**Kick-off: standard-size digital servo**

Our customer builds steering and arm modules for a large maker of teaching robots and model cars. That maker reopens prices every year, so our customer wants a servo that drops into its present trays and gets cheaper to make each year. We plan 20,000 a year. Works cost should start at 17 dollars and fall by 3% a year.

**It must fit**
- A panel opening of 40.5 x 20.5 mm, with four rubber-grommet fixings, 4 mm across, on 49 x 9.8 mm. The output axis stands 10 mm from the middle of the opening, along its length.
- Existing horns: 25-tooth spline, 5.9 mm outside, with an M3 centre screw.
- A three-way receiver plug, 2.54 mm pitch, for 0.64 mm pins, supply in the middle.
- At most 48 mm from the underside to the tip of the output, and at most 70 g.

**It must do**
- At 6 V: 0.98 N m at stall, and 60 degrees in 0.12 s unloaded, drawing no more than 15 W.
- Carry 1.6 kg on a 20 mm horn for long spells (0.33 N m lasting), in rooms up to 40 °C.
- Take 49 N sideways at the tip of the output while stalled.
- Travel 120 degrees on command, neutral at 1,520 microseconds, with up to 333 pulses a second.
- Survive being driven past its ends at full torque.
- Show no more than 1 degree of play at the horn.

Use is dry; nobody asks for waterproofing.

**Means.** We have moulding, turning, milling, gear cutting, grinding and an assembly line. Nearby firms do casting, extrusion, sintering, stamping, heat treatment, plating, rubber, die cutting and circuit boards, and we buy motors, bearings and fasteners from catalogues.

Please bring a layout and the sums behind it to the first review.

# The design

**What the horn asks of the motor**

Torque and speed together fix the drive. 15 W at 6 V is 2.5 A, so I look for a motor that stalls near that. A brushed iron-core motor, 17 mm across and 18 long, turns at 21,200 rpm and gives 6.2 mN m at 2.6 A. With the resistance of lead and bridge I count on 5.9 mN m at 2.5 A. Four spur stages at 90% each pass 66% from a standstill, so 0.98 N m needs 0.98 / (0.0059 x 0.656), about 253:1. The same ratio turns 21,200 rpm into 84 rpm, or 60 degrees in 0.12 s. Both targets close only if the gears turn without drag.

A longer can would gain little: no motor's stall torque times its no-load speed can pass the 15 W it draws, and this one already reaches 0.0059 x 2,220 rad/s = 13.1 W. The motor also stands upright under the gears, and the output's tip, at 43.4 mm, has only 4.6 to spare. A brushless motor would need a dearer drive, and the price rules it out.

Could three stages do it? The opening leaves about 18 mm inside the walls. At module 0.3, the finest hob we have, that is room for some 57 teeth. Two such stages on 10-tooth pinions give 32:1, and the last would have to give 7.8:1 with the heaviest teeth of all. So there are four: 10:49, 12:48 and 12:48 at module 0.3, then 13:42 at module 0.4. The last wheel is 17.3 mm over its teeth and just fits.

**Four stages on two pins**

Four stages side by side would not fit in 40 mm, so I fold them. The output is at x = 10, a centre pin at -1, an end pin at -10 and the motor at -9.85. Gear 1 turns low on the centre pin. Gear 2 turns on the end pin, and gear 3 sits above gear 1 on the centre pin, its pinion pointing down to the output wheel. The end pin lands almost on top of the motor shaft, so the deck carries it on a small tower over the motor pinion, and gear 2 has a bell-shaped hub that covers the tower.

Tooth loads choose the metals. At stall the last pinion pushes with 0.337 N m / 2.6 mm = 130 N. Over a 3.5 mm face that is 130 / (3.5 x 0.4 x 0.35), about 265 MPa at the tooth root. The third stage comes to about 250 MPa. Brass has little margin there, so all gears of these two stages are hardened 42CrMo4. The second stage sees about 115 MPa and the first under 40, so the first two wheels and the motor pinion are free-cutting brass, which is quick to cut and needs no heat treatment.

A hob cannot run out against a wheel, so each compound gear is a pinion pressed into a separate wheel. These gears turn on standing 2 mm hardened dowels. The centre pin takes 138 and 55 N on an 11.6 mm span, roughly 590 MPa in bending, which a dowel of 60 HRC carries.

**Holding the output**

With 49 N at the tip and the last mesh pushing with 124 N, two bearings 8.8 mm apart see up to 133 N below or 113 N above, depending on which way the side load points, and about 190 N together. Plain bushes would be cheaper, but at a friction of 0.15 they would eat 190 N x 0.15 x 3 mm = 0.09 N m, about 9% of the torque. I take two MR106 ball bearings, rated at 218 N static. The upper sits in a cap. The lower sits inside a skirt of the output wheel, on a hollow boss of the deck, so the potentiometer's shaft can come up through it.

The 25 serrations of the spline have a pitch of 0.74 mm, finer than module 0.3, so no hob of ours cuts them. The output gear is therefore a metal-injection-moulded blank with spline and drive socket moulded in. Seats, thread and wheel teeth are cut afterwards, and the seats are ground after hardening.

For the ends of travel, a 1.5 mm spring pin in the output wheel meets two posts in the gear cover at 90 degrees each way. It presses with 0.98 / 0.0064 = 153 N, which bends a 4 mm thick post to about 30 MPa, of some 100 for moist PA6-GF30. The potentiometer has 220 degrees of track, so the posts always come first. A magnetic sensor would not wear, but the potentiometer is cheaper. An acetal coupler pinches its shaft, so this joint adds no play.

**Getting the heat out**

At stall the winding makes 2.5² x 2.3 ohm = 14 W. A moulded middle case would be cheapest, but nylon would keep that heat round the motor. I make the middle of the case from 6063 aluminium, with a bored cradle that holds 14 mm of the can's length. Across a 0.05 mm air gap 14 W would cost about 37 K; filled with heat-conducting silicone it costs about 1 K. A die-cast case needs a costly tool at this volume, while an extrusion die is cheap and the section already contains cradle, electronics room and screw channels. Only the bore, the end faces and two rebates are milled.

Bottom cover, gear deck, gear cover and bearing cap are moulded in PA6-GF30. It is half the density of aluminium, which helps the 70 g, and moulding puts bosses, ribs and seats in for nothing. The deck carries the lower seats of every axis in one piece. Cover and cap carry the upper ones, and they locate by tight fits: corner pads on the deck's lip and a spigot in a collar, each 0.06 tight. The screws only clamp. The cover's skirt stays 0.1 off the aluminium, so that the four long screws press on the deck.

**Board, wires and assembly**

The board lies low beside the motor, against a ledge in the case, with a foam pad squeezed from 3 to 2.1 mm beneath it. A microcontroller times the pulse, reads the potentiometer and drives a four-transistor bridge. Two wires run under the board to the motor, whose tags are soldered last, and three rise in a loop to the potentiometer, so the board can come out with those three on. The lead leaves through a rubber grommet in the bottom seam.

One bush, the end pin, the lower bearing and the potentiometer go into the deck first. Gear 1 slides in sideways through a window in the tower, and the centre pin drops through it. The motor comes up from below and takes two screws. The deck goes into the case with silicone on the can, then come gear 2, the output with its flat and stop pin facing the end, gear 3, the cover and the cap. Board, bottom cover and the four long screws close it. The gears can be reached again from above; the motor is bonded in and is not meant to be changed.

**Check against the memo**

- Opening: met. The body is 40 x 20, and the grommet's outer flange stands 0.4 out at one end, which makes 40 + 0.4 = 40.4; a flange of 0.7, like the inner one, would miss by 0.2. The wires, 1.2 thick, turn down outside it and have to go through first, so the servo goes in tilted, lead first. Fixings (4 mm on 49 x 9.8), axis (10 mm), horn (25 teeth, 5.9 mm, M3) and plug (2.54 mm, supply in the middle): met.
- Height: met, 43.4 of 48 mm. Mass: met by estimate, 56 to 60 of 70 g.
- Stall torque, speed and 15 W: no margin at 6 V; to be tested. Drag in the gears will take the speed, 502 degrees a second, below the 500 needed, and the torque rests on a guessed 90% a stage. We need less loss in motor or gears, or must ask the customer for more than 15 W. At 4.8 V the torque falls.
- 1.6 kg at 20 mm is 0.31 N m, within the 0.33. Whether the motor stays cool enough at 40 °C is to be tested. A stall can only last seconds, and a jammed horn would go on heating the motor until something burns. Jammed close to its target, it does so at part drive too. So when the potentiometer stands still and the bridge is on for more than 0.33 / 0.98 = 34% of the time, the controller brings it down to 34%. That cuts the motor's current to 0.33 / 0.98 x 2.5 = 0.84 A, which leaves 1.6 W in the winding and still holds the 1.6 kg. How soon it must cut is to be found by test, and the cut must be shown on a jammed horn before release.
- 49 N at stall: met on paper, the worse bearing at 133 of 218 N, or about 188 N when stalled on a stop.
- Travel: met, 120 degrees inside 180 between stops. Neutral at 1,520 microseconds and 333 pulses a second: to be tested once the controller's software, which isn't in the model yet, is written.
- Driven past its ends: on paper the posts hold the stall force, and the spring pin bends to 153 N x 1.45 mm / 0.29 mm³, about 770 MPa, of some 1,350 in spring steel. The rotor's momentum must be added to this sum before release, and repeated blows at speed are to be tested.
- Play: the thinned teeth give 0.34 degrees at the horn, and I estimate 0.5 with the bores. Moulded seats that spread the centres add to it: one 0.058 out gives 2 x 0.058 x tan 20° / 8.4, or 0.29 degrees, in the last stage alone. All seats must be summed against the 1 degree; to be tested. This is the weak spot. The last stage's teeth allow centres only 0.04 too close, while a deck seat may be 0.058 out, so the zone of the deck's seats must shrink from 0.115 to well under 0.08 (errors in the cover's seats take a share of the 0.04 too), the moulds must be tuned and the first sets run for tight spots.
- Cost: not costed; the 17 dollars and the yearly 3% are still to be worked out. The brushed motor, potentiometer, extruded case, moulded covers and brass wheels serve it.

design.py (build123d, millimetres) builds the pieces and their assembly, and ends with product, the parts list, where each made piece names the folder of its shop programs. Its other words: bodies: what moves as one, the first standing still; joins: how the copies of a body hold; joints: a tree, each at 0 in the pose drawn; stops: copies that meet at the end of a range; couples: gears, screws, belts and cables; cables: drawn only; order: each copy with the way it comes from, and how far; show: about six seconds of the product at work; yearly: how many are made in a year; spec: the ratings, loads, sizes and flows of such a product; drives: what moves each axis; tools: tool points with their payload; tolerances: datums, sizes and fits that matter, by piece. Part 1 of 2:

FILE: design.py
from collections import namedtuple
from functools import cache
from math import acos, atan2, cos, degrees, pi, radians, sin, tan

from build123d import *


# ---- Case. Its pieces have their origin under the middle of the footprint, and Z_ sizes are heights above it.
LENGTH, WIDTH, CORNER_R = 40, 20, 2
Z_CASE_FOOT, Z_CASE_TOP, CASE_INSET = 4.2, 23.7, 0.1
DRAFT, FOOT_R = 0.6, 0.5
CASE_WALL, CRADLE_WALL, CRADLE_STOCK = 1.15, 1.2, 0.25  # the cradle is extruded small, and bored
CRADLE_PLAY = 0.1  # filled with heat-conducting silicone, which beds the motor in the case
CHANNEL_D, CHANNEL_SLIT, DIE_R = 4.5, 1.4, 0.4  # screw channels of the extrusion
ROOM_L, ROOM_W, ROOM_R, SPIGOT_PLAY = 38.1, 18.1, 1.7, 0.05  # inside of the gear cover and the case's rebates
SCREW_X, SCREW_Y, Z_SCREW_SEAT = 17.7, 7.7, 1.4
CASE_SCREW = (2, 28, 3.1, 1.2)  # thread, length, head diameter, head height
SCREW_HOLE, SCREW_PILOT, SCREW_RECESS, TIP_GAP = 2.3, 1.7, 3.3, 0.6
FLOOR, FLOOR_BOSS_R, Z_FLOOR_BOSS = 1.3, 2.5, 3.6
LIP_T, LIP_H, SIDE_LIP, END_LIP = 0.9, 1, (-3, 14.5), (4.2, 6.2)  # the lips' ends along the wall

# ---- Gear cover and bearing cap
Z_EAR, EAR_T, EAR_SPAN, EAR_W, EAR_R, EAR_ROOT_R = 27.3, 2.4, 53.6, 18.2, 0.9, 0.4
MOUNT_X, MOUNT_Y, MOUNT_D, MOUNT_SLOT = 49, 9.8, 4, 2.3  # standard servo mount, for rubber grommets with eyelets
GUSSET_L, GUSSET_SLOPE, GUSSET_T = 3.3, 37, 1.3
Z_SHOULDER, SHOULDER_FALL, SHOULDER_R, BEND_R = 36.4, 10, 0.7, 10
COVER_DRAFT, NOSE_DRAFT = 1, 2.5
Z_TOP, HUMP_W, HUMP_DRAFT, HUMP_R, HUMP_FOOT_R = 37.5, 17, 5, 1, 0.4
X_BEVEL, BEVEL, X_END_BEVEL, END_BEVEL, EDGE_R = -13.7, 41, 18.3, 54, 0.3
X_PAD, PAD_L, PAD_W, PAD_H, PAD_R = -4.6, 11.8, 16.1, 0.8, 1
LABEL_L, LABEL_W, LABEL_T, LABEL_R = 10.6, 14.8, 0.1, 0.6
X_SEAM, CAP_GAP, SEAM_GAP = 1.6, 0.04, 0.1
CONE_D, CONE_TOP_D, Z_CONE_TOP, CAP_HOLE = 16.1, 9.8, 39.7, 6.3
CAP_SCREW_X, CAP_SCREW_Y, Z_CAP_SEAT, CAP_LUG_D = 4.1, 7.9, 37.1, 2.8
CAP_SCREW = (1.6, 4, 2.5, 0.7)
CAP_SCREW_HOLE, CAP_PILOT, CAP_BOSS_D = 1.8, 1.35, 3.3
SPIGOT_D, SPIGOT_PRESS, COLLAR_D = 12, 0.06, 14  # the cap is tight in a collar of the cover
FIT_L, FIT_PRESS = 6, 0.06  # pads in the cover's corners, which are tight on the deck's lip
ROOF, COVER_BOSS_R, POST_T, POST_Y = 1.2, 2, 4, 5.1
X_HOLD_DOWN, Y_HOLD_DOWN = 5.5, 8.1  # ribs that keep the deck's rim from lifting

# ---- Gear train: module, teeth of the pinion and of the wheel, and how much each gear's teeth are thinned for backlash
Stage = namedtuple("Stage", "module pinion wheel backlash")
STAGE_1 = Stage(0.3, 10, 49, 0.025)  # module 0.25 is finer than the finest hob
STAGE_2 = Stage(0.3, 12, 48, 0.025)
STAGE_3, STAGE_4 = Stage(0.3, 12, 48, 0.02), Stage(0.4, 13, 42, 0.015)  # they set the horn's play
DECK_SEATS, COVER_SEATS = (0.04, 0.115), (0.05, 0.13)  # moulded seats of the shafts: plus or minus on the diameter, and the zone of the axis
PRESSURE, SHIFT, TIP_ROOM = 20, 0.4, 0.35  # pinions are shifted out, wheels in
X_OUTPUT = 10
X_CENTRE = X_OUTPUT - STAGE_4.module * (STAGE_4.pinion + STAGE_4.wheel) / 2
X_END = X_CENTRE - STAGE_3.module * (STAGE_3.pinion + STAGE_3.wheel) / 2
X_MOTOR = X_CENTRE - STAGE_1.module * (STAGE_1.pinion + STAGE_1.wheel) / 2
FACE_1, FACE_2, FACE_3, FACE_4, FACE_GAP = 1, 1.2, 2, 3.5, 0.5  # the gap lies between faces that pass each other
Z_WHEEL_1, Z_WHEEL_2, Z_WHEEL_3, Z_OUTPUT = 25, 26.4, 32.2, 28.2
THRUST, END_PLAY = 0.2, 0.2  # each pinion's shank stands proud of its wheel as a thrust face
PRESS, BRASS_PRESS, BUSH_PRESS, KEY_PRESS = 0.02, 0.03, 0.03, 0.06
LEAD_IN, SMALL_LEAD, EDGE = 0.3, 0.2, 0.1  # chamfers: of a fit, of one in a thin wall, of a broken edge
RING_PRESS, RING_PLAY = 0.01, 0.005  # the bearings are a light press in the nylon, and a push fit on the ground output gear, which only rocks
PIN_D, BUSH_BORE = 2, 2
GEAR_BORE = 2.02  # the wheel's press closes it to 2.01
CENTRE_PIN_L, END_PIN_L, Z_END_PIN = 14, 8, 28.1
SHANK_D, BIG_SHANK_D, Z_PINION_3 = 3, 4, Z_WHEEL_2 + FACE_2 + FACE_GAP
BELL_D, BELL_BORE, Z_BELL_ROOF, Z_BELL_TOP = 10.6, 8.8, 30.4, Z_WHEEL_3 - FACE_GAP  # gear 2's tall hub
Z_MOTOR_PINION, MOTOR_PINION_L, MOTOR_PINION_BORE = 23.9, 2.3, 1.45
BUSH_D, BUSH_L, BUSH_BOSS_D = 3.6, 1.8, 5.6

# ---- Gear deck
Z_DECK_FOOT, Z_DECK, Z_DECK_LIP, DECK_T, DECK_RIM = 22.2, 24.6, 26.3, 1.4, 1
TOWER_D, Z_TOWER_ROOM, Z_TOWER_ROOF, TOWER_BOSS_D = 7, 26.6, 27.9, 4  # carries the end pin over the motor pinion
BOSS_HOLE, BOSS_SHOULDER_D, RIB_T, RIB_R, RIBS, RIB_STEP = 2.8, 7.1, 1, 8.4, 5, 45  # hollow boss of the lower bearing
SCREW_BOSS_D = 3.7
X_SPRUE, SPRUE_D, SPRUE_DRAFT = 2, 2.4, 1  # the sprue's stub stands free between cradle and potentiometer

# ---- Output gear
SPLINE_D, SPLINE_ROOT, SPLINE_TEETH = 5.9, 5.3, 25  # 25T servo spline
Z_SPLINE_TOP, SPLINE_L, SPLINE_CHAMFER, SPLINE_LAND = 43.4, 3.4, 0.3, 0.1
HORN_THREAD, HORN_PITCH, HORN_CHAMFER = 3, 0.5, 0.15  # M3 horn screw
HORN_DEPTH, HORN_DRILL_DEPTH, HUB_D = 5, 6.5, 6.6
BEARING = (6, 10, 3)  # MR106, static rating 218 N: bore, outside, width
Z_LOWER_BEARING, Z_UPPER_BEARING, SKIRT_D = 26.5, 35.3, 12
RING_SEAT, RELIEF_H = 0.45, 0.3  # a shoulder touches the outer ring only
KEY_D, KEY_FLAT, KEY_H, KEY_SLIDE = 4.4, 1.5, 2.6, 0.2  # the coupler and its socket, which one flat clocks
KEY_BAND = 0.04  # plus or minus on the coupler's diameter
KEY_BACK, KEY_PINCH = 1.75, 0.05  # the coupler's flat back, from its axis, and its grip on the potentiometer's shaft
STOP_D, STOP_L, STOP_WALL, STOP_SLOT, STOP_CHAMFER = 1.5, 5, 0.3, 0.2, 0.35  # ISO 8752 spring pin in a drilled hole
STOP_R, STOP_DEPTH = 6.4, 2.6
TRAVEL, COMMANDED = 90, 60  # degrees each way to the stops, and to the ends of the pulse's range

# ---- Motor, potentiometer, board and lead
MOTOR_D, MOTOR_L, MOTOR_BOSS_D, MOTOR_BOSS_H, MOTOR_SHAFT = 17, 18, 5, 1.2, 1.5
MOTOR_SCREW, MOTOR_SCREW_Y, MOTOR_SCREW_HOLE, MOTOR_THREAD_L = (1.6, 4, 3.2, 1.3), 5.3, 1.8, 2.5
MOTOR_TAG, MOTOR_TAG_Y = (0.3, 1.5, 1.8), 4.5
POT_D, POT_FLATS, POT_H, POT_SHAFT, POT_SHAFT_FLAT = 12, 9.6, 4.5, 2, 0.5  # the shaft's one flat, from its axis
POT_TAG, POT_TAG_X, POT_TAG_PITCH = (0.3, 1, 1.6), -4.5, 2
POT_SCREW, POT_SCREW_Y, POT_PILOT = (1.7, 4, 4.2, 1.1), 6.45, 1.45
CHEEK_L, CHEEK_T, CHEEK_PLAY = 7, 1.3, 0.02  # the potentiometer's seat: its draft turns this play into 0.07 of grip at the root
X_BOARD, Z_BOARD, BOARD_T, BOARD_PLAY = -3.5, 7.3, 0.8, 0.2
X_LEAD_PADS, LEAD_PAD_PITCH, X_MOTOR_PADS, X_POT_PADS = 13.5, 2.2, 0.3, 17
X_FOAM, FOAM_L, FOAM_W, FOAM_T, FOAM_R = 7, 6, 13, 3, 1
LEAD_WIRE, MOTOR_WIRE, POT_WIRE, LEAD_PITCH = 1.2, 1, 0.7, 1.25
NOTCH_W, GROMMET_LIP, GROMMET_T, GROMMET_SQUEEZE = 5.6, 0.8, 0.7, 0.3
GROMMET_RIM = 0.4  # the outer flange, thin enough to pass the panel's opening with the body
PLUG_L, PLUG_W, PLUG_T, PLUG_PITCH = 14, 7.9, 2.6, 2.54  # three-way servo plug for 0.64 square pins
LEAD_COIL = [(4.2, 80), (150, 10), (15.5, 180), (14.7, 180), (13.9, 180), (13.1, 180), (5.5, 115)]  # radius and turn of each bend
LEAD_FAN, CRIMP_L = 4.2, 2  # the wires part to enter the plug, and end in its sockets

Z_CEILING = Z_SHOULDER - ROOF
Z_POT = Z_DECK - DECK_T
Z_GEAR_TOP = Z_WHEEL_3 + FACE_3 + THRUST
Z_DECK_BUSH, Z_COVER_BUSH = Z_WHEEL_1 - THRUST - BUSH_L, Z_GEAR_TOP + END_PLAY
Z_KEY = Z_LOWER_BEARING + BEARING[2] + RELIEF_H
Z_STOP = Z_OUTPUT + FACE_4 - STOP_DEPTH
DECK_L, DECK_W = ROOM_L - 2 * SPIGOT_PLAY, ROOM_W - 2 * SPIGOT_PLAY
CRADLE_D = MOTOR_D + CRADLE_PLAY
Z_POST = Z_OUTPUT + FACE_4 + FACE_GAP
Z_LABEL = Z_TOP + PAD_H - LABEL_T
Z_LEAD = (FLOOR + Z_CASE_FOOT) / 2
CORNERS = [(i * SCREW_X, j * SCREW_Y) for i in (-1, 1) for j in (-1, 1)]
CAP_SCREWS = [(CAP_SCREW_X, j * CAP_SCREW_Y) for j in (-1, 1)]
MOTOR_SCREWS = [(X_MOTOR, j * MOTOR_SCREW_Y) for j in (-1, 1)]
POT_SCREWS = [(X_OUTPUT, j * POT_SCREW_Y) for j in (-1, 1)]
# Pinions: stage, length, shank diameter, shank length
PINION_1 = (STAGE_2, Z_PINION_3 - Z_WHEEL_1 + THRUST, SHANK_D + BRASS_PRESS, FACE_1 + THRUST)
PINION_2 = (STAGE_3, Z_GEAR_TOP - Z_BELL_ROOF + THRUST, SHANK_D + BRASS_PRESS, Z_BELL_TOP - Z_BELL_ROOF + THRUST)
PINION_3 = (STAGE_4, Z_GEAR_TOP - Z_PINION_3, BIG_SHANK_D + PRESS, FACE_3 + THRUST)
UP = (Align.CENTER, Align.CENTER, Align.MIN)
DOWN = (Align.CENTER, Align.CENTER, Align.MAX)


# ---------------------------------------------------------------- Shared features
def slope(angle):
    return tan(radians(angle))


def slab(length, width, radius, z0, z1, at=(0, 0), draft=DRAFT):
    """A block with round corners that has its sizes at z0 and narrows toward z1."""
    with BuildPart() as block:
        for z, less in ((z0, 0), (z1, abs(z1 - z0) * slope(draft))):
            with BuildSketch(Plane((*at, z))) as outline:
                Rectangle(length - 2 * less, width - 2 * less)
                if radius:
                    fillet(outline.vertices(), radius - less)
        loft(ruled=True)
    return block.part


def turned(profile, at=(0, 0)):
    """An upright solid of revolution from (diameter, z) corners."""
    with BuildPart() as solid:
        with BuildSketch(Plane((*at, 0), x_dir=(1, 0, 0), z_dir=(0, -1, 0))):
            Polygon(*[(d / 2, z) for d, z in profile], align=None)
        revolve(axis=Axis((*at, 0), (0, 0, 1)))
    return solid.part


def peg(d, z0, z1, at=(0, 0), draft=DRAFT):
    """A boss or core pin that has its diameter at z0 and narrows toward z1."""
    return turned([(0, z0), (d, z0), (d - 2 * abs(z1 - z0) * slope(draft), z1), (0, z1)], at)


def socket(d, mouth, floor, at=(0, 0), lead=LEAD_IN):
    """A straight seat with a lead-in at its mouth."""
    inward = lead if floor > mouth else -lead
    return turned([(0, mouth), (d + 2 * lead, mouth), (d, mouth + inward), (d, floor), (0, floor)], at)


def corner_blocks(radius, z0, z1, draft=DRAFT):
    """Blocks that fill the four corners of the case, rounded about its screws."""
    size = 4 * CORNER_R
    reach = size / 2 - radius
    return [slab(size, size, radius, z0, z1, (x + reach * x / abs(x), y + reach * y / abs(y)), draft) for x, y in CORNERS]


def tip_d(module, teeth, shift):
    return module * (teeth + 2 + 2 * shift)


def toothed(module, teeth, shift, backlash):
    """Outline of an involute gear with a tooth on +x."""
    angle = radians(PRESSURE)
    base, tip = module * teeth / 2 * cos(angle), tip_d(module, teeth, shift) / 2
    root = tip - 2.25 * module
    involute = lambda a: tan(a) - a
    polar = lambda r, a: (r * cos(a), r * sin(a))
    half = (pi / 2 + 2 * shift * tan(angle) - backlash / module) / teeth + involute(angle)
    start = max(base, root)
    flank = [(r, half - involute(acos(base / r))) for r in (start + (tip - start) * k / 4 for k in range(5))]
    pitch, foot, crest = 2 * pi / teeth, flank[0][1], flank[-1][1]
    with BuildLine() as tooth:
        for side in (-1, 1):
            Spline([polar(r, side * a) for r, a in flank])
            if root < base:
                Line(polar(root, side * foot), polar(base, side * foot))
        ThreePointArc(polar(tip, -crest), (tip, 0), polar(tip, crest))
        ThreePointArc(polar(root, foot), polar(root, pitch / 2), polar(root, pitch - foot))
    face = Face(Wire([edge.rotate(Axis.Z, 360 * k / teeth) for k in range(teeth) for edge in tooth.edges()]))
    return face if face.normal_at().Z > 0 else -face


# ---------------------------------------------------------------- Case
def make_bottom_cover():
    with BuildPart() as cover:
        add(slab(LENGTH, WIDTH, CORNER_R, Z_CASE_FOOT, 0))
        fillet(cover.edges().group_by(Axis.Z)[0], FOOT_R)
        with BuildPart(mode=Mode.SUBTRACT):
            add(slab(LENGTH - 2 * FLOOR, WIDTH - 2 * FLOOR, CORNER_R / 2, Z_CASE_FOOT, FLOOR))
            add(corner_blocks(FLOOR_BOSS_R, FLOOR, Z_FLOOR_BOSS), mode=Mode.SUBTRACT)
        # Lips that enter the rebate of the middle case
        top, inset = Z_CASE_FOOT + LIP_H, SPIGOT_PLAY + LIP_T / 2
        for side in (-1, 1):
            add(slab(SIDE_LIP[1] - SIDE_LIP[0], LIP_T, 0, FLOOR, top, (sum(SIDE_LIP) / 2, side * (ROOM_W / 2 - inset))))
            for end in (-1, 1):
                add(slab(LIP_T, END_LIP[1] - END_LIP[0], 0, FLOOR, top, (end * (ROOM_L / 2 - inset), side * sum(END_LIP) / 2)))
        for side in (-1, 1):  # ribs under the insulating pad
            add(slab(LIP_T, FOAM_W, 0, FLOOR, top, (X_FOAM + side * FOAM_L / 4, 0)))
        add(slab(4 * FLOOR, NOTCH_W, 0, Z_CASE_FOOT, FLOOR, (LENGTH / 2, 0)), mode=Mode.SUBTRACT)  # grommet notch
        for at in CORNERS:
            add([peg(SCREW_HOLE, Z_CASE_FOOT, 0, at), peg(SCREW_RECESS, 0, Z_SCREW_SEAT, at)], mode=Mode.SUBTRACT)
    return cover.part


def case_section():
    """The extrusion: a cradle for the motor, a room for the electronics, and four open screw channels."""
    length, width = LENGTH - 2 * CASE_INSET, WIDTH - 2 * CASE_INSET
    bore = CRADLE_D / 2
    with BuildSketch() as rooms:
        with Locations((X_MOTOR, 0)):
            Rectangle(length / 2 - CASE_WALL - X_MOTOR, width - 2 * CASE_WALL, align=(Align.MIN, Align.CENTER))
            Circle(bore + CRADLE_WALL, mode=Mode.SUBTRACT)
        with Locations(CORNERS[2:]):
            Circle(CHANNEL_D / 2, mode=Mode.SUBTRACT)
        fillet(rooms.vertices(), 2 * DIE_R)
        with Locations((X_MOTOR, 0)):
            Circle(bore - CRADLE_STOCK)
        for x, y in CORNERS:
            channel = Location((x, y), degrees(atan2(-y, (X_MOTOR if x < 0 else X_OUTPUT) - x)))
            with Locations(channel):
                Circle(SCREW_HOLE / 2)
                Rectangle(CHANNEL_D, CHANNEL_SLIT, align=(Align.MIN, Align.CENTER))
            for side in (-1, 1):
                mouth = channel * Pos(CHANNEL_D / 2, side * CHANNEL_SLIT / 2)
                fillet(rooms.vertices().sort_by_distance(mouth.position)[0], DIE_R)
    with BuildSketch() as section:
        RectangleRounded(length, width, CORNER_R - CASE_INSET)
        add(rooms.sketch, mode=Mode.SUBTRACT)
    return section.face()


def make_middle_case():
    with BuildPart() as case:
        extrude(Plane.XY.offset(Z_CASE_FOOT) * case_section(), amount=Z_CASE_TOP - Z_CASE_FOOT, dir=(0, 0, 1))
        add(peg(CRADLE_D, Z_CASE_TOP, Z_CASE_FOOT, (X_MOTOR, 0), 0), mode=Mode.SUBTRACT)
        # Rebate for the deck and ledge for the board, each with a lead-in
        for mouth, floor, inward in ((Z_CASE_TOP, Z_DECK_FOOT, -LEAD_IN), (Z_CASE_FOOT, Z_BOARD + BOARD_T, LEAD_IN)):
            add(slab(ROOM_L, ROOM_W, ROOM_R, mouth, floor, draft=0), mode=Mode.SUBTRACT)
            add(slab(ROOM_L + 2 * LEAD_IN, ROOM_W + 2 * LEAD_IN, ROOM_R + LEAD_IN, mouth, mouth + inward, draft=45), mode=Mode.SUBTRACT)
    return case.part


def above(x, z, fall, radius=0):
    """What lies above a surface that is level at z, and falls toward -x from x."""
    with BuildPart() as cut:
        with BuildSketch(Plane.XZ) as side:
            Polygon((x - LENGTH, z - LENGTH * slope(fall)), (x, z), (LENGTH, z), (LENGTH, z + WIDTH), (x - LENGTH, z + WIDTH), align=None)
            if radius:
                fillet(side.vertices().sort_by_distance((x, z))[0], radius)
        extrude(amount=WIDTH, both=True)
    return cut.part


def beyond_end(z, inset=0, radius=0):
    """What lies above a surface that is level at z, and runs into the bevel at the output end."""
    x = X_END_BEVEL + (Z_TOP - z) / slope(END_BEVEL) - inset / sin(radians(END_BEVEL))
    return above(-x, z, END_BEVEL, radius).rotate(Axis.Z, 180)


@cache
def hump():
    """The raised top, from bevel to bevel. The cover and the cap share it."""
    height = Z_TOP - Z_EAR - EAR_T
    with BuildPart() as top:
        add(slab(2 * LENGTH, HUMP_W + 2 * height * slope(HUMP_DRAFT), 0, Z_TOP - height, Z_TOP, draft=HUMP_DRAFT))
        add([above(X_BEVEL, Z_TOP, BEVEL), beyond_end(Z_TOP)], mode=Mode.SUBTRACT)
        bevels = top.faces().filter_by(lambda face: abs(face.normal_at().X) > 0.5)
        fillet([edge for bevel in bevels for edge in bevel.edges().sort_by(Axis.Y)[::3]], HUMP_R)
        fillet(top.faces().sort_by(Axis.Z)[-1].edges(), EDGE_R)
    return top.part


def cover_skin():
    rise = Z_TOP - Z_EAR
    side, nose = rise * slope(COVER_DRAFT), rise * slope(NOSE_DRAFT)
    with BuildPart() as skin:
        with BuildSketch(Plane.XY.offset(Z_EAR)):
            RectangleRounded(LENGTH, WIDTH, CORNER_R)
        with BuildSketch(Plane.XY.offset(Z_TOP)):
            with Locations(((nose - side) / 2, 0)):
                RectangleRounded(LENGTH - side - nose, WIDTH - 2 * side, CORNER_R)
        loft(ruled=True)
        add([above(0, Z_SHOULDER, SHOULDER_FALL, BEND_R), beyond_end(Z_SHOULDER, radius=HUMP_R)], mode=Mode.SUBTRACT)
        top = skin.faces().filter_by(lambda face: face.normal_at().Z > 0.5)
        walls = skin.faces().filter_by(lambda face: 0 < face.normal_at().Z < 0.1)
        fillet([edge for edge in top.edges() if edge in walls.edges()], SHOULDER_R)
        with BuildPart():
            add(hump())
            add(slab(X_SEAM + LENGTH / 2 - SHOULDER_R, WIDTH, 0, Z_SHOULDER - 4 * ROOF, Z_TOP + ROOF, ((X_SEAM - LENGTH / 2 + SHOULDER_R) / 2, 0)), mode=Mode.INTERSECT)
        fillet(skin.edges(Select.NEW).filter_by_position(Axis.X, -LENGTH, X_SEAM - EDGE_R), HUMP_FOOT_R)
        add(slab(LENGTH, WIDTH, CORNER_R, Z_EAR, Z_CASE_TOP + SEAM_GAP))  # the skirt stays off the case, so that the screws clamp the deck
        # Label pad
        with BuildPart() as pad:
            add(slab(PAD_L, PAD_W, PAD_R, Z_TOP, Z_TOP + PAD_H, (X_PAD, 0), HUMP_DRAFT))
            fillet(pad.edges().group_by(Axis.Z)[-1], EDGE_R)
            add(slab(LABEL_L + 2 * SEAM_GAP, LABEL_W + 2 * SEAM_GAP, LABEL_R, Z_TOP + PAD_H, Z_LABEL, (X_PAD, 0), 0), mode=Mode.SUBTRACT)
        # Mounting ears
        with BuildPart():
            add(slab(EAR_SPAN, EAR_W, EAR_R, Z_EAR, Z_EAR + EAR_T))
            for x, y, _ in (tuple(place.position) for place in GridLocations(MOUNT_X, MOUNT_Y, 2, 2)):
                add(peg(MOUNT_D, Z_EAR + EAR_T, Z_EAR, (x, y)), mode=Mode.SUBTRACT)
                add(slab(MOUNT_D, MOUNT_SLOT, 0, Z_EAR + EAR_T, Z_EAR, (x * EAR_SPAN / MOUNT_X, y)), mode=Mode.SUBTRACT)
        ears = skin.faces().filter_by(Plane.XY).filter_by_position(Axis.Z, Z_EAR + EAR_T / 2, Z_EAR + 2 * EAR_T)
        fillet(ears.edges().filter_by_position(Axis.X, -LENGTH / 2, LENGTH / 2), EAR_ROOT_R)
        with BuildSketch(Plane.XZ):
            reach = GUSSET_L + SHOULDER_R
            for end in (-1, 1):
                tip = end * (LENGTH / 2 + GUSSET_L)
                corners = [(tip, Z_EAR + EAR_T), (tip - end * reach, Z_EAR + EAR_T + reach * slope(GUSSET_SLOPE)), (tip - end * reach, Z_EAR + EAR_T)]
                Polygon(*corners[::end], align=None)
        extrude(amount=GUSSET_T / 2, both=True)
    return skin.part


def cover_room():
    """The hollow of the gear cover, round its bosses and stop posts."""
    with BuildPart() as room:
        add(slab(ROOM_L, ROOM_W, ROOM_R, Z_CASE_TOP, Z_TOP))
        add([above(0, Z_CEILING, SHOULDER_FALL), beyond_end(Z_CEILING, ROOF)], mode=Mode.SUBTRACT)
        with BuildPart(mode=Mode.SUBTRACT):  # fitting pads
            add([slab(2 * FIT_L, 2 * FIT_L, 0, Z_TOP, Z_DECK_FOOT, (i * ROOM_L / 2, j * ROOM_W / 2)) for i in (-1, 1) for j in (-1, 1)])
            add(slab(DECK_L - FIT_PRESS, DECK_W - FIT_PRESS, ROOM_R, Z_DECK_FOOT, Z_TOP), mode=Mode.SUBTRACT)
        with BuildPart():
            nose, end = -SCREW_X, X_SEAM - ROOF
            add(slab(end - nose, HUMP_W - 2 * ROOF + DIE_R, HUMP_R, Z_EAR + EAR_T, Z_TOP, ((end + nose) / 2, 0), 2 * COVER_DRAFT))
            add(above(X_BEVEL + ROOF * slope(BEVEL / 2), Z_TOP - ROOF, BEVEL), mode=Mode.SUBTRACT)
        with BuildPart(mode=Mode.SUBTRACT):
            add(corner_blocks(COVER_BOSS_R, Z_TOP, Z_DECK))
            for x in (X_CENTRE, X_END):
                add(peg(BUSH_BOSS_D, Z_TOP, Z_COVER_BUSH, (x, 0)))
            add(peg(COLLAR_D, Z_SHOULDER, Z_COVER_BUSH, (X_OUTPUT, 0)))
            for x, y in CAP_SCREWS:
                side = y / abs(y)
                add(slab(CAP_BOSS_D, 2 * CAP_BOSS_D, CAP_BOSS_D / 2 - DIE_R / 4, Z_SHOULDER, Z_POST, (x, y + side * CAP_BOSS_D / 2)))
                face = X_OUTPUT - STOP_D / 2 + (Z_CEILING - Z_STOP - STOP_L) * slope(DRAFT)
                add(slab(POST_T, WIDTH / 2 - POST_Y, 0, Z_CEILING, Z_POST, (face - POST_T / 2, side * (WIDTH / 2 + POST_Y) / 2)))
                add(slab(ROOF, WIDTH / 2 - Y_HOLD_DOWN, 0, Z_CEILING, Z_DECK, (X_HOLD_DOWN, side * (WIDTH / 2 + Y_HOLD_DOWN) / 2)))
    return room.part


def make_gear_cover():
    with BuildPart() as cover:
        add(cover_skin())
        add(cover_room(), mode=Mode.SUBTRACT)
        add(socket(SPIGOT_D - SPIGOT_PRESS, Z_SHOULDER, Z_COVER_BUSH, (X_OUTPUT, 0)), mode=Mode.SUBTRACT)
        for x in (X_CENTRE, X_END):
            add(socket(BUSH_D - BUSH_PRESS, Z_COVER_BUSH, Z_COVER_BUSH + BUSH_L, (x, 0)), mode=Mode.SUBTRACT)
        add(peg(PIN_D + 2 * EDGE, Z_COVER_BUSH, Z_DECK_BUSH + CENTRE_PIN_L + END_PLAY, (X_CENTRE, 0)), mode=Mode.SUBTRACT)
        for at in CORNERS:
            add(socket(SCREW_PILOT, Z_DECK, Z_SCREW_SEAT + CASE_SCREW[1] + TIP_GAP, at), mode=Mode.SUBTRACT)
        for at in CAP_SCREWS:
            add(socket(CAP_PILOT, Z_SHOULDER, Z_POST, at, SMALL_LEAD), mode=Mode.SUBTRACT)
    return cover.part


def make_bearing_cap():
    _, outside, width = BEARING
    foot, seat, axis = Z_COVER_BUSH, Z_UPPER_BEARING + width, (X_OUTPUT, 0)
    with BuildPart() as cap:
        add(hump())
        add(slab(LENGTH, 2 * WIDTH, 0, Z_SHOULDER, Z_TOP + ROOF, (X_SEAM + CAP_GAP + LENGTH / 2, 0)), mode=Mode.INTERSECT)
        add(turned([(0, Z_TOP), (CONE_D, Z_TOP), (CONE_TOP_D, Z_CONE_TOP), (0, Z_CONE_TOP)], axis))
        for at in CAP_SCREWS:
            add(peg(CAP_LUG_D, Z_SHOULDER, Z_CAP_SEAT, at))
            add(peg(CAP_LUG_D + SEAM_GAP, Z_TOP, Z_CAP_SEAT, at), mode=Mode.SUBTRACT)
            add(peg(CAP_SCREW_HOLE, Z_SHOULDER, Z_TOP, at, 0), mode=Mode.SUBTRACT)
        # Spigot, and the seat into which the bearing's outer ring is pressed
        add(turned([(0, foot), (SPIGOT_D - 2 * LEAD_IN, foot), (SPIGOT_D, foot + LEAD_IN), (SPIGOT_D, Z_SHOULDER), (0, Z_SHOULDER)], axis))
        add(socket(outside - RING_PRESS, foot, seat, axis), mode=Mode.SUBTRACT)
        add([peg(outside - 2 * RING_SEAT, seat, seat + RELIEF_H, axis), peg(CAP_HOLE, seat, Z_CONE_TOP, axis)], mode=Mode.SUBTRACT)
    return cap.part


def make_label():
    with BuildPart() as label:
        with BuildSketch():
            RectangleRounded(LABEL_L, LABEL_W, LABEL_R)
        extrude(amount=LABEL_T)
    return label.part


def tower_room():
    """The seat that is tight on the motor's boss, carried on up as the room of its pinion."""
    seat, top = MOTOR_BOSS_D - PRESS, Z_DECK_FOOT + MOTOR_BOSS_H + LEAD_IN
    roof = seat - 2 * (Z_TOWER_ROOM - top) * slope(DRAFT)
    return turned([(0, Z_DECK_FOOT), (seat + 2 * LEAD_IN, Z_DECK_FOOT), (seat, Z_DECK_FOOT + LEAD_IN), (seat, top), (roof, Z_TOWER_ROOM), (0, Z_TOWER_ROOM)], (X_MOTOR, 0))


def gear_way():
    """The way in which gear 1 slides in from the side. It opens a window in the tower."""
    wheel = tip_d(STAGE_1.module, STAGE_1.wheel, -SHIFT) + 2 * TIP_ROOM
    return slab(wheel, 2 * WIDTH, 0, Z_TOWER_ROOF, Z_DECK, (X_CENTRE, 0))


def sprue(end):
    """The deck's sprue, from the underside of its plate down to end."""
    return peg(SPRUE_D, Z_POT, end, (X_SPRUE, 0), SPRUE_DRAFT)


def make_gear_deck():
    boss, top = BEARING[0] + RING_PRESS, Z_LOWER_BEARING + BEARING[2]
    output, motor, pot_foot = (X_OUTPUT, 0), (X_MOTOR, 0), Z_POT - POT_H
    with BuildPart() as deck:
        add(slab(DECK_L, DECK_W, ROOM_R, Z_DECK_FOOT, Z_DECK_LIP))
        chamfer(deck.edges().group_by(Axis.Z)[-1], LEAD_IN)
        # A lip is left that locates the cover; it is open at the cover's screw bosses
        add(slab(DECK_L - 2 * DECK_RIM, DECK_W - 2 * DECK_RIM, DIE_R, Z_DECK_LIP, Z_DECK), mode=Mode.SUBTRACT)
        add(corner_blocks(COVER_BOSS_R + SEAM_GAP, Z_DECK_LIP, Z_DECK), mode=Mode.SUBTRACT)
        # Cored from below, inside a rim and round the seats of motor and bush
        with BuildPart(mode=Mode.SUBTRACT):
            add(slab(DECK_L - 2 * DECK_RIM, DECK_W - 2 * DECK_RIM, DIE_R, Z_DECK_FOOT, Z_POT))
            add(corner_blocks(CHANNEL_D / 2, Z_POT, Z_DECK_FOOT), mode=Mode.SUBTRACT)
            add(slab(SCREW_BOSS_D, ROOM_W, 0, Z_POT, Z_DECK_FOOT, motor), mode=Mode.SUBTRACT)
            add([peg(TOWER_D + DIE_R, Z_POT, Z_DECK_FOOT, motor), peg(BUSH_BOSS_D, Z_POT, Z_DECK_FOOT, (X_CENTRE, 0))], mode=Mode.SUBTRACT)
        add(corner_blocks(SCREW_HOLE / 2, Z_DECK, Z_DECK_FOOT), mode=Mode.SUBTRACT)
        # Tower over the motor pinion, and the shoulder under the lower bearing's inner ring, braced by ribs
        add([peg(TOWER_D, Z_DECK, Z_TOWER_ROOF, motor), peg(BOSS_SHOULDER_D, Z_DECK, Z_LOWER_BEARING, output)])
        rib = slab(RIB_R - BOSS_HOLE, RIB_T, 0, Z_DECK, Z_LOWER_BEARING - FACE_GAP, ((RIB_R + BOSS_HOLE) / 2, 0))
        with Locations(output), PolarLocations(0, RIBS, -90, RIBS * RIB_STEP):
            add(rib)
        add(gear_way(), mode=Mode.SUBTRACT)
        add(peg(TOWER_BOSS_D, Z_TOWER_ROOM, Z_BELL_ROOF - THRUST, (X_END, 0)))
        add(tower_room(), mode=Mode.SUBTRACT)
        add(socket(PIN_D - PRESS, Z_BELL_ROOF - THRUST, Z_END_PIN, (X_END, 0), EDGE), mode=Mode.SUBTRACT)
        add(socket(BUSH_D - BUSH_PRESS, Z_DECK, Z_DECK_BUSH, (X_CENTRE, 0)), mode=Mode.SUBTRACT)
        # Hollow boss of the lower bearing; the potentiometer's bush centres in its foot
        add(turned([(0, Z_LOWER_BEARING), (boss, Z_LOWER_BEARING), (boss, top - LEAD_IN), (boss - 2 * LEAD_IN, top), (0, top)], output))
        add([socket(BOSS_HOLE, Z_POT, Z_DECK, output), peg(BOSS_HOLE, Z_DECK, top, output)], mode=Mode.SUBTRACT)
        # Cheeks that grip the potentiometer along its flats. Its screws seat on their bosses, and their heads only keep it in
        with BuildPart():
            add(slab(CHEEK_L, POT_FLATS + 2 * CHEEK_T, 0, Z_POT, pot_foot, output))
            add([peg(SCREW_BOSS_D, Z_POT, pot_foot, at) for at in POT_SCREWS])
            add(slab(POT_D, POT_FLATS + CHEEK_PLAY, 0, pot_foot, Z_POT, output), mode=Mode.SUBTRACT)
            add(slab(POT_D, POT_FLATS + 2 * LEAD_IN, 0, pot_foot, pot_foot + 2 * LEAD_IN, output, 45), mode=Mode.SUBTRACT)
        for at in POT_SCREWS:
            add(socket(POT_PILOT, pot_foot, pot_foot + POT_SCREW[1] + TIP_GAP, at, EDGE), mode=Mode.SUBTRACT)
        for at in MOTOR_SCREWS:
            add(peg(MOTOR_SCREW_HOLE, Z_DECK_FOOT, Z_DECK, at), mode=Mode.SUBTRACT)
        add(sprue(pot_foot))
    return deck.part


# ---------------------------------------------------------------- Gear train
def pinion(stage, length, shank, shank_l):
    """The shank starts at z = 0, and the teeth stand above it. The bore has a lead-in at each end."""
    with BuildPart() as part:
        extrude(Plane.XY.offset(shank_l) * toothed(stage.module, stage.pinion, SHIFT, stage.backlash), amount=length - shank_l)
        add(turned([(0, 0), (shank - 2 * EDGE, 0), (shank, EDGE), (shank, shank_l), (0, shank_l)]))
        add([socket(GEAR_BORE, 0, shank_l, lead=SMALL_LEAD), socket(GEAR_BORE, length, shank_l)], mode=Mode.SUBTRACT)
    return part.part


def wheel(stage, face, bore):
    """The pinion enters from above."""
    with BuildPart() as part:
        extrude(toothed(stage.module, stage.wheel, -SHIFT, stage.backlash), amount=face)
        add(socket(bore, face, 0), mode=Mode.SUBTRACT)
    return part.part


def make_motor_pinion():
    with BuildPart() as part:
        extrude(toothed(STAGE_1.module, STAGE_1.pinion, SHIFT, STAGE_1.backlash), amount=MOTOR_PINION_L)
        add(socket(MOTOR_PINION_BORE, 0, MOTOR_PINION_L), mode=Mode.SUBTRACT)
    return part.part


def make_first_wheel():
    return wheel(STAGE_1, FACE_1, SHANK_D)


def make_first_pinion():
    return pinion(*PINION_1)


def make_second_wheel():
    roof, top = Z_BELL_ROOF - Z_WHEEL_2, Z_BELL_TOP - Z_WHEEL_2
    with BuildPart() as part:
        extrude(toothed(STAGE_2.module, STAGE_2.wheel, -SHIFT, STAGE_2.backlash), amount=FACE_2)
        Cylinder(BELL_D / 2, top, align=UP)
        chamfer(part.edges().group_by(Axis.Z)[-1], LEAD_IN)
        add([socket(BELL_BORE, 0, roof), socket(SHANK_D, top, roof)], mode=Mode.SUBTRACT)
    return part.part


def make_second_pinion():
    return pinion(*PINION_2)


def make_third_wheel():
    return wheel(STAGE_3, FACE_3, BIG_SHANK_D)


def make_third_pinion():
    return pinion(*PINION_3)


def spline(stock=0):
    """The output's straight serrations, from the underside of the wheel. stock: what the blank has on their tips."""
    # Finer than the finest hob, so moulded without draft, and turned to size over the tips
    top, tip = Z_SPLINE_TOP - Z_OUTPUT, SPLINE_D + 2 * stock
    pitch, land = 2 * pi / SPLINE_TEETH, SPLINE_LAND / SPLINE_D
    point = SPLINE_D + (SPLINE_D - SPLINE_ROOT) * land / (pitch / 2 - 2 * land)
    tooth = [(SPLINE_ROOT, land - pitch / 2), (point, 0), (SPLINE_ROOT, pitch / 2 - land)]
    with BuildPart() as part:
        with BuildSketch(Plane.XY.offset(top - SPLINE_L)):
            Polygon(*[(d / 2 * cos(a + k * pitch), d / 2 * sin(a + k * pitch)) for k in range(SPLINE_TEETH) for d, a in tooth], align=None)
        extrude(amount=SPLINE_L)
        end = SPLINE_D - 2 * SPLINE_CHAMFER - 2 * EDGE
        add(turned([(0, 0), (tip, 0), (tip, top - (tip - end) / 2), (end, top), (0, top)]), mode=Mode.INTERSECT)
    return part.part


def key(more=0):
    """The coupler's outside: round, with one flat toward the stop pin."""
    with BuildPart() as part:
        with BuildSketch():
            Circle((KEY_D + more) / 2)
            with Locations((KEY_FLAT + more / 2, 0)):
                Rectangle(KEY_D, KEY_D, align=(Align.MIN, Align.CENTER), mode=Mode.SUBTRACT)
        extrude(amount=KEY_H)
    return part.part


def key_socket():
    return Pos(0, 0, Z_KEY - Z_OUTPUT) * key()


def make_output_gear():
    """The wheel's underside is at z = 0; a skirt under it holds the lower bearing."""
    bore, outside, width = BEARING
    journal, pocket = bore - RING_PLAY, outside + RING_PLAY
    top, seat, skirt = Z_SPLINE_TOP - Z_OUTPUT, Z_UPPER_BEARING - END_PLAY - Z_OUTPUT, Z_LOWER_BEARING - Z_OUTPUT
    foot, core, drilled, stop = top - SPLINE_L, HORN_THREAD - HORN_PITCH, top - HORN_DRILL_DEPTH, Z_STOP - Z_OUTPUT
    with BuildPart() as gear:
        extrude(toothed(STAGE_4.module, STAGE_4.wheel, -SHIFT, STAGE_4.backlash), amount=FACE_4)
        add(turned([(0, FACE_4), (HUB_D, FACE_4), (HUB_D, seat), (journal, seat), (journal, foot), (0, foot)]))
        add([spline(), peg(SKIRT_D, 0, skirt, draft=0)])
        add([socket(pocket, skirt, skirt + width), peg(outside - 2 * RING_SEAT, skirt + width, Z_KEY - Z_OUTPUT, draft=0), key_socket()], mode=Mode.SUBTRACT)
        add(socket(HORN_THREAD, top, top - HORN_DEPTH, lead=HORN_CHAMFER), mode=Mode.SUBTRACT)
        add(turned([(0, top), (core, top), (core, drilled), (0, drilled - core / 2 * slope(20))]), mode=Mode.SUBTRACT)
        add(socket(STOP_D, FACE_4, stop, (STOP_R, 0), EDGE), mode=Mode.SUBTRACT)
        add(turned([(0, stop), (STOP_D, stop), (0, stop - STOP_D / 2 * slope(31))], (STOP_R, 0)), mode=Mode.SUBTRACT)
    return gear.part


def make_pin_bush():
    """Knurled outside, to bite into the nylon."""
    with BuildPart() as bush:
        Cylinder(BUSH_D / 2, BUSH_L, align=UP)
        chamfer(bush.edges().group_by(Axis.Z)[0], EDGE)
        add(socket(BUSH_BORE, BUSH_L, 0), mode=Mode.SUBTRACT)
    return bush.part


def make_coupler():
    """Its D-shaped hole takes the potentiometer's shaft one way only, pinches its flat, and leaves it room along the flat.
    Its flat back stands clear of the socket: it takes the gate, and is the spring of that pinch."""
    with BuildPart() as coupler:
        add(key(KEY_PRESS))
        chamfer(coupler.edges().group_by(Axis.Z)[-1], LEAD_IN)
        split(bisect_by=Plane.YZ.offset(-KEY_BACK))
        with BuildSketch():
            with Locations((KEY_PINCH, 0)):
                SlotCenterToCenter(KEY_SLIDE, POT_SHAFT, rotation=90)
            with Locations((POT_SHAFT_FLAT, 0)):
                Rectangle(KEY_D, KEY_D, align=(Align.MIN, Align.CENTER), mode=Mode.SUBTRACT)
        extrude(amount=KEY_H, mode=Mode.SUBTRACT)
        chamfer(coupler.faces().sort_by(Axis.Z)[0].inner_wires()[0].edges(), LEAD_IN)
    return coupler.part


# ---------------------------------------------------------------- Electrics
def make_control_board():
    """It lies on the motor's cradle and the case's ledge, between the motor and the end wall."""
    end = ROOM_L / 2 - 2 * SPIGOT_PLAY
    with BuildPart() as board:
        with BuildSketch():
            with Locations((X_BOARD, 0)):
                Rectangle(end - X_BOARD, ROOM_W - 4 * SPIGOT_PLAY, align=(Align.MIN, Align.CENTER))
            with Locations([(x + SCREW_HOLE / 2, y + SCREW_HOLE / 2 * y / abs(y)) for x, y in CORNERS[2:]]):
                RectangleRounded(2 * SCREW_HOLE, 2 * SCREW_HOLE, SCREW_HOLE / 2, mode=Mode.SUBTRACT)
            with Locations((X_MOTOR, 0)):
                Circle(MOTOR_D / 2 + BOARD_PLAY, mode=Mode.SUBTRACT)
        extrude(amount=BOARD_T)
    return board.part


def make_insulating_pad():
    """Drawn at its free thickness; the bottom cover squeezes it against the board."""
    with BuildPart() as pad:
        with BuildSketch():
            RectangleRounded(FOAM_L, FOAM_W, FOAM_R)
        extrude(amount=FOAM_T)
    return pad.part


def make_grommet():
    """The lead runs along z; the waist, from z = 0 up, lies in the bottom cover's notch.
    It is drawn at its free height: the middle case squeezes it onto the wires."""
    height, wide = Z_CASE_FOOT - FLOOR, NOTCH_W + 2 * GROMMET_LIP
    with BuildPart() as grommet:
        with Locations((-GROMMET_SQUEEZE / 2, 0)):
            Box(height + GROMMET_SQUEEZE, NOTCH_W, FLOOR, align=UP)
        with BuildSketch(Pos(-GROMMET_LIP / 2, 0)):
            RectangleRounded(height + GROMMET_LIP, wide, DIE_R)
        extrude(amount=-GROMMET_T)
        with BuildSketch(Plane.XY.offset(FLOOR)):
            RectangleRounded(height + 2 * GROMMET_LIP, wide, GROMMET_LIP)
        extrude(amount=GROMMET_RIM)
        fillet(grommet.edges().group_by(Axis.Z)[-1], GROMMET_RIM / 2)
        with BuildSketch():
            SlotCenterToCenter(2 * LEAD_PITCH, LEAD_WIRE, rotation=90)
        extrude(amount=FLOOR + GROMMET_T, both=True, mode=Mode.SUBTRACT)
    return grommet.part


# ---------------------------------------------------------------- Bought parts
def make_motor():
    with BuildPart() as motor:
        Cylinder(MOTOR_D / 2, MOTOR_L, align=DOWN)
        fillet(motor.edges().filter_by(GeomType.CIRCLE), 0.5)
        Cylinder(MOTOR_BOSS_D / 2, MOTOR_BOSS_H, align=UP)
        with Locations((0, 0, -MOTOR_L)):
            Cylinder(MOTOR_BOSS_D / 2, MOTOR_BOSS_H, align=DOWN)
            with GridLocations(0, 2 * MOTOR_TAG_Y, 1, 2):
                Box(*MOTOR_TAG, align=DOWN)
        add(peg(MOTOR_SHAFT + 0.04, MOTOR_BOSS_H, -MOTOR_L, draft=0), mode=Mode.SUBTRACT)
        with GridLocations(0, 2 * MOTOR_SCREW_Y, 1, 2):
            Cylinder(MOTOR_SCREW[0] / 2, MOTOR_THREAD_L, align=DOWN, mode=Mode.SUBTRACT)
    return motor.part


def make_motor_shaft():
    with BuildPart() as shaft:
        add(peg(MOTOR_SHAFT, END_PLAY - MOTOR_L, Z_MOTOR_PINION + MOTOR_PINION_L - Z_DECK_FOOT, draft=0))
        chamfer(shaft.edges().group_by(Axis.Z)[-1], EDGE)
    return shaft.part


def make_potentiometer():
    with BuildPart() as pot:
        with BuildSketch():
            Circle(POT_D / 2)
            Rectangle(POT_D + 1, POT_FLATS, mode=Mode.INTERSECT)
        extrude(amount=-POT_H)
        Cylinder(BOSS_HOLE / 2 - SPIGOT_PLAY, DECK_T, align=UP)
        add(peg(POT_SHAFT + 0.04, DECK_T, 1 - POT_H, draft=0), mode=Mode.SUBTRACT)
        with Locations((POT_TAG_X, 0, -POT_H)), GridLocations(0, POT_TAG_PITCH, 1, 3):
            Box(*POT_TAG, align=DOWN)
    return pot.part


def make_potentiometer_shaft():
    top = Z_KEY + KEY_H - FACE_GAP - Z_POT
    with BuildPart() as shaft:
        add(peg(POT_SHAFT, 1 + END_PLAY - POT_H, top, draft=0))
        chamfer(shaft.edges().group_by(Axis.Z)[-1], LEAD_IN)
        with Locations((POT_SHAFT_FLAT + POT_SHAFT / 2, 0, top)):
            Box(POT_SHAFT, POT_SHAFT, KEY_H, align=DOWN, mode=Mode.SUBTRACT)
    return shaft.part


def make_inner_ring(bore, outside, width):
    shoulder, c = bore + 0.28 * (outside - bore), EDGE
    return turned([(bore + 2 * c, 0), (shoulder, 0), (shoulder, width), (bore + 2 * c, width), (bore, width - c), (bore, c)])


def make_outer_ring(bore, outside, width):
    """With its balls and shields."""
    shield, rim, c = bore + 0.3 * (outside - bore), outside - 0.28 * (outside - bore), EDGE
    return turned([(shield, 2 * c), (rim, 2 * c), (rim, 0), (outside - 2 * c, 0), (outside, c), (outside, width - c),
                   (outside - 2 * c, width), (rim, width), (rim, width - 2 * c), (shield, width - 2 * c)])


def make_dowel(length):
    with BuildPart() as pin:
        Cylinder(PIN_D / 2, length, align=UP)
        chamfer(pin.edges().filter_by(GeomType.CIRCLE), LEAD_IN)
    return pin.part


def make_stop_pin():
    with BuildPart() as pin:
        Cylinder(STOP_D / 2, STOP_L, align=UP)
        chamfer(pin.edges().filter_by(GeomType.CIRCLE), STOP_CHAMFER, STOP_WALL / 2)
        Cylinder(STOP_D / 2 - STOP_WALL, STOP_L, align=UP, mode=Mode.SUBTRACT)
        Box(STOP_D, STOP_SLOT, STOP_L, align=(Align.MIN, Align.CENTER, Align.MIN), mode=Mode.SUBTRACT)
    return pin.part


def make_screw(d, length, head_d, head_h):
    """Pan head with a cross recess."""
    with BuildPart() as screw:
        Cylinder(head_d / 2, head_h, align=UP)
        fillet(screw.edges().group_by(Axis.Z)[-1], 0.55 * head_h)
        Cylinder(d / 2, length, align=DOWN)
        chamfer(screw.edges().group_by(Axis.Z)[0], 0.12 * d)
        with BuildPart(mode=Mode.SUBTRACT):
            with Locations((0, 0, head_h)), PolarLocations(0, 2, 0, 180):
                Box(head_d, 0.25 * d, head_h, align=DOWN)
            add(turned([(0, head_h), (d, head_h), (0.4 * d, 0.15 * head_h), (0, 0.15 * head_h)]), mode=Mode.INTERSECT)
    return screw.part

def make_plug():
    """The wires enter at x = 0, and the sockets open toward +x."""
    with BuildPart() as plug:
        Box(PLUG_L, PLUG_W, PLUG_T, align=(Align.MIN, Align.CENTER, Align.MIN))
        chamfer(plug.edges().filter_by(Axis.X).group_by(Axis.Z)[-1], 0.5)  # the chamfers key it
        with GridLocations(0, PLUG_PITCH, 1, 3):
            with Locations((PLUG_L, 0, PLUG_T / 2)):
                Box(PLUG_L, 0.9, 0.9, mode=Mode.SUBTRACT)
            with Locations((0, 0, PLUG_T / 2)):
                Box(2 * CRIMP_L, 1.6, 1.6, mode=Mode.SUBTRACT)
            with Locations((PLUG_L / 2, 0, PLUG_T)):
                Box(5, 1.4, 0.8, mode=Mode.SUBTRACT)  # latch windows
    return plug.part


# ---------------------------------------------------------------- Wiring
def lead_way():
    """Places along the lead's middle wire, from the grommet's mouth to the plug, as (x, y, heading)."""
    x, y, heading = LENGTH / 2 + GROMMET_RIM, 0, 0
    way = [(x, y, heading)]
    for radius, turn in LEAD_COIL:
        steps = 1 + turn // 50
        for _ in range(steps):
            half = radians(turn / steps / 2)
            x, y = x + 2 * radius * sin(half) * cos(radians(heading) + half), y + 2 * radius * sin(half) * sin(radians(heading) + half)
            heading += turn / steps
            way.append((x, y, heading))
    return way


def wire(d, colour, *points):
    return {"d": d, "finish": f"{colour} plastic", "through": [["case", list(at), list(way)] for at, way in points]}


def lead_wire(lane, colour):
    """From its pad under the board, through the grommet and round the coil, where the ribbon stands on edge, into the plug."""
    points = [((X_LEAD_PADS, lane * LEAD_PAD_PITCH, Z_BOARD), (0, 0, -1)), ((LENGTH / 2 - FLOOR - GROMMET_T, lane * LEAD_PITCH, Z_LEAD), (1, 0, 0))]
    way = lead_way()
    for k, (x, y, heading) in enumerate(way):
        c, s = cos(radians(heading)), sin(radians(heading))
        twist = radians(45 * min(k, len(way) - 1 - k, 2))
        middle = Z_LEAD if k < 3 else PLUG_T / 2 + LEAD_WIRE / 2 * sin(twist)
        aside = lane * LEAD_PITCH * cos(twist)
        points.append(((x - aside * s, y + aside * c, middle + lane * LEAD_PITCH * sin(twist)), (c, s, 0)))
    aside = lane * PLUG_PITCH
    for ahead in (LEAD_FAN, LEAD_FAN + CRIMP_L):
        points.append(((x + ahead * c - aside * s, y + ahead * s + aside * c, PLUG_T / 2), (c, s, 0)))
    return wire(LEAD_WIRE, colour, *points)


def motor_wire(side, colour):
    y, z = side * MOTOR_TAG_Y, Z_DECK_FOOT - MOTOR_L - MOTOR_TAG[2] + MOTOR_WIRE / 2
    return wire(MOTOR_WIRE, colour, ((X_MOTOR_PADS, y, Z_BOARD), (0, 0, -1)), ((X_MOTOR_PADS - Z_BOARD + z, y, z), (-1, 0, 0)), ((X_MOTOR + MOTOR_TAG[0] / 2, y, z), (-1, 0, 0)))


def pot_wire(lane, colour):
    """Its loop lets the board come out of the case with the wires on."""
    y, foot, tag = lane * POT_TAG_PITCH, Z_BOARD + BOARD_T, Z_POT - POT_H - POT_TAG[2]
    bend, x = (tag - foot) / 4, X_OUTPUT + POT_TAG_X
    way = [(X_POT_PADS, 0, 0, 1), (X_POT_PADS - bend, 1, -1, 0), (x - bend, 1, -1, 0), (x - 2 * bend, 2, 0, 1), (x - bend, 3, 1, 0), (x, 4, 0, 1)]
    return wire(POT_WIRE, colour, *[((along, y, foot + level * bend), (dx, 0, dz)) for along, level, dx, dz in way])


def on_axis(x, z, teeth=0, flipped=False):
    """A place on one of the shafts; teeth turns a gear by half its pitch, into mesh."""
    return Pos(x, 0, z) * Rot(0, 0, 180 / teeth if teeth else 0) * Rot(180 * flipped, 0, 0)


if __name__ == "__main__":
    bush, case_screw, cap_screw = make_pin_bush(), make_screw(*CASE_SCREW), make_screw(*CAP_SCREW)
    motor_screw, pot_screw = make_screw(*MOTOR_SCREW), make_screw(*POT_SCREW)
    plug_x, plug_y, plug_heading = lead_way()[-1]
    assembly = Compound(children=[
        Location() * make_middle_case(),  # Middle case-1
        Location() * make_bottom_cover(),  # Bottom cover-1
        Location() * make_gear_deck(),  # Gear deck-1
        Location() * make_gear_cover(),  # Gear cover-1
        Location() * make_bearing_cap(),  # Bearing cap-1
        Location((X_PAD, 0, Z_LABEL)) * make_label(),  # Label-1
        on_axis(X_MOTOR, Z_DECK_FOOT) * make_motor(),  # Motor-1
        on_axis(X_MOTOR, Z_DECK_FOOT) * make_motor_shaft(),  # Motor shaft-1
        on_axis(X_MOTOR, Z_MOTOR_PINION) * make_motor_pinion(),  # Motor pinion-1
        on_axis(X_CENTRE, Z_WHEEL_1) * make_first_wheel(),  # First wheel-1
        on_axis(X_CENTRE, Z_WHEEL_1 - THRUST) * make_first_pinion(),  # First pinion-1
        on_axis(X_END, Z_WHEEL_2, STAGE_2.wheel) * make_second_wheel(),  # Second wheel-1
        on_axis(X_END, Z_BELL_ROOF - THRUST, STAGE_3.pinion) * make_second_pinion(),  # Second pinion-1
        on_axis(X_CENTRE, Z_WHEEL_3 + FACE_3, flipped=True) * make_third_wheel(),  # Third wheel-1
        on_axis(X_CENTRE, Z_GEAR_TOP, STAGE_4.pinion, flipped=True) * make_third_pinion(),  # Third pinion-1
        on_axis(X_OUTPUT, Z_OUTPUT) * make_output_gear(),  # Output gear-1
        on_axis(X_OUTPUT + STOP_R, Z_STOP) * make_stop_pin(),  # Stop pin-1
        on_axis(X_OUTPUT, Z_KEY) * make_coupler(),  # Coupler-1
        on_axis(X_CENTRE, Z_DECK_BUSH) * make_dowel(CENTRE_PIN_L),  # Centre pin-1
        on_axis(X_END, Z_END_PIN) * make_dowel(END_PIN_L),  # End pin-1
        on_axis(X_CENTRE, Z_DECK_BUSH) * bush,  # Pin bush-1
        *[on_axis(x, Z_COVER_BUSH + BUSH_L, flipped=True) * bush for x in (X_CENTRE, X_END)],  # Pin bush
        on_axis(X_OUTPUT, Z_LOWER_BEARING) * make_inner_ring(*BEARING),  # Lower bearing inner ring-1
        on_axis(X_OUTPUT, Z_LOWER_BEARING) * make_outer_ring(*BEARING),  # Lower bearing outer ring-1
        on_axis(X_OUTPUT, Z_UPPER_BEARING) * make_inner_ring(*BEARING),  # Upper bearing inner ring-1
        on_axis(X_OUTPUT, Z_UPPER_BEARING) * make_outer_ring(*BEARING),  # Upper bearing outer ring-1
        on_axis(X_OUTPUT, Z_POT) * make_potentiometer(),  # Potentiometer-1
        on_axis(X_OUTPUT, Z_POT) * make_potentiometer_shaft(),  # Potentiometer shaft-1
        Location((0, 0, Z_BOARD)) * make_control_board(),  # Control board-1
        Location((X_FOAM, 0, Z_CASE_FOOT + LIP_H)) * make_insulating_pad(),  # Insulating pad-1
        Location((LENGTH / 2 - FLOOR, 0, Z_LEAD), (0, 90, 0)) * make_grommet(),  # Grommet-1
        Location((plug_x, plug_y, 0), plug_heading) * Pos(LEAD_FAN, 0, 0) * make_plug(),  # Plug-1
        *[Location((*at, Z_SCREW_SEAT), (180, 0, 0)) * case_screw for at in CORNERS],  # Case screw
        *[Location((*at, Z_CAP_SEAT)) * cap_screw for at in CAP_SCREWS],  # Cap screw
        *[Location((*at, Z_DECK)) * motor_screw for at in MOTOR_SCREWS],  # Motor screw
        *[Location((*at, Z_POT - POT_H), (180, 0, 0)) * pot_screw for at in POT_SCREWS],  # Potentiometer screw
    ])


def made(folder, material, finish):
    return {"folder": folder, "material": material, "finish": finish}


def bought(name, material, finish, grams, **more):
    return {"bought": name, "material": material, "finish": finish, "grams": grams, **more}


def forming_thread(screw, pitch):
    return [{"male": True, "d": screw[0], "pitch": -pitch, "from": [0, 0, 0], "to": [0, 0, -screw[1]]}]


def shaft(name, x, z, **more):
    return {"name": name, "type": "hinge", "on": "case", "moves": name, "at": [x, 0, z], "axis": [0, 0, 1], **more}


def mesh(follows, drive, stage, pinion_copy, wheel_copy):
    return {"follows": follows, "drive": drive, "ratio": -stage.wheel / stage.pinion, "between": [pinion_copy, wheel_copy]}


def toleranced(x, z, d, band, zone):
    return {"at": [x, 0, z], "d": d, "size": [-band, band], "position": zone}


def put(way, travel, *copies):
    return {"put": list(copies), "from": way, "travel": travel}


def copies(name, count):
    return [f"{name}-{k + 1}" for k in range(count)]


ABOVE, BELOW, BEHIND = [0, 0, 1], [0, 0, -1], [0, 1, 0]
NYLON, BLACK, BRASS = "PA6-GF30", "#1c1c1e plastic", "brass C360"
GEAR_STEEL = "alloy steel 42CrMo4"
MOTOR = "brushed DC motor 17 x 18, 6 V, 21200 rpm, 6.2 mN m and 2.6 A at stall, knurled shaft 1.5"
POT = "servo potentiometer 12 mm, 5k linear, 220 deg, D shaft 2"
BALL_BEARING = "ball bearing MR106ZZ 6 x 10 x 3"

product = {
    "name": "Standard digital servo",
    "yearly": 20000,
    "pieces": {
        "Middle case": made("middle_case", "aluminium 6063-T6", "#d9b25f anodised aluminium"),
        "Bottom cover": made("bottom_cover", NYLON, BLACK),
        "Gear deck": made("gear_deck", NYLON, BLACK),
        "Gear cover": made("gear_cover", NYLON, BLACK),
        "Bearing cap": made("bearing_cap", NYLON, BLACK),
        "Label": made("label", "PET", "#4a4a4c plastic"),
        "Motor pinion": made("motor_pinion", BRASS, "brass"),
        "First wheel": made("first_wheel", BRASS, "brass"),
        "First pinion": made("first_pinion", GEAR_STEEL, "steel"),
        "Second wheel": made("second_wheel", BRASS, "brass"),
        "Second pinion": made("second_pinion", GEAR_STEEL, "steel"),
        "Third wheel": made("third_wheel", GEAR_STEEL, "steel"),
        "Third pinion": made("third_pinion", GEAR_STEEL, "steel"),
        "Output gear": {**made("output_gear", GEAR_STEEL, "chrome"),
                        "threads": [{"male": False, "d": HORN_THREAD, "pitch": HORN_PITCH, "from": [0, 0, Z_SPLINE_TOP - Z_OUTPUT], "to": [0, 0, Z_SPLINE_TOP - Z_OUTPUT - HORN_DEPTH]}]},
        "Pin bush": made("pin_bush", BRASS, "brass"),
        "Coupler": made("coupler", "acetal (POM)", "white plastic"),
        "Control board": made("control_board", "FR4", "green"),
        "Insulating pad": made("insulating_pad", "foam", "dark grey foam"),
        "Grommet": made("grommet", "rubber NBR", "black rubber"),
        "Motor": bought(MOTOR, "steel", "zinc steel", 17.7, threads=[
            {"male": False, "d": MOTOR_SCREW[0], "pitch": 0.35, "from": [0, y, 0], "to": [0, y, -MOTOR_THREAD_L]} for _, y in MOTOR_SCREWS]),
        "Motor shaft": bought(MOTOR, "steel", "steel", 0.3),
        "Potentiometer": bought(POT, "plastic", "#2c5a46 plastic", 1.2),
        "Potentiometer shaft": bought(POT, "brass", "brass", 0.3),
        "Upper bearing inner ring": bought(BALL_BEARING, "bearing steel", "steel", 0.25),
        "Upper bearing outer ring": bought(BALL_BEARING, "bearing steel", "steel", 0.5),
        "Lower bearing inner ring": bought(BALL_BEARING, "bearing steel", "steel", 0.25),
        "Lower bearing outer ring": bought(BALL_BEARING, "bearing steel", "steel", 0.5),
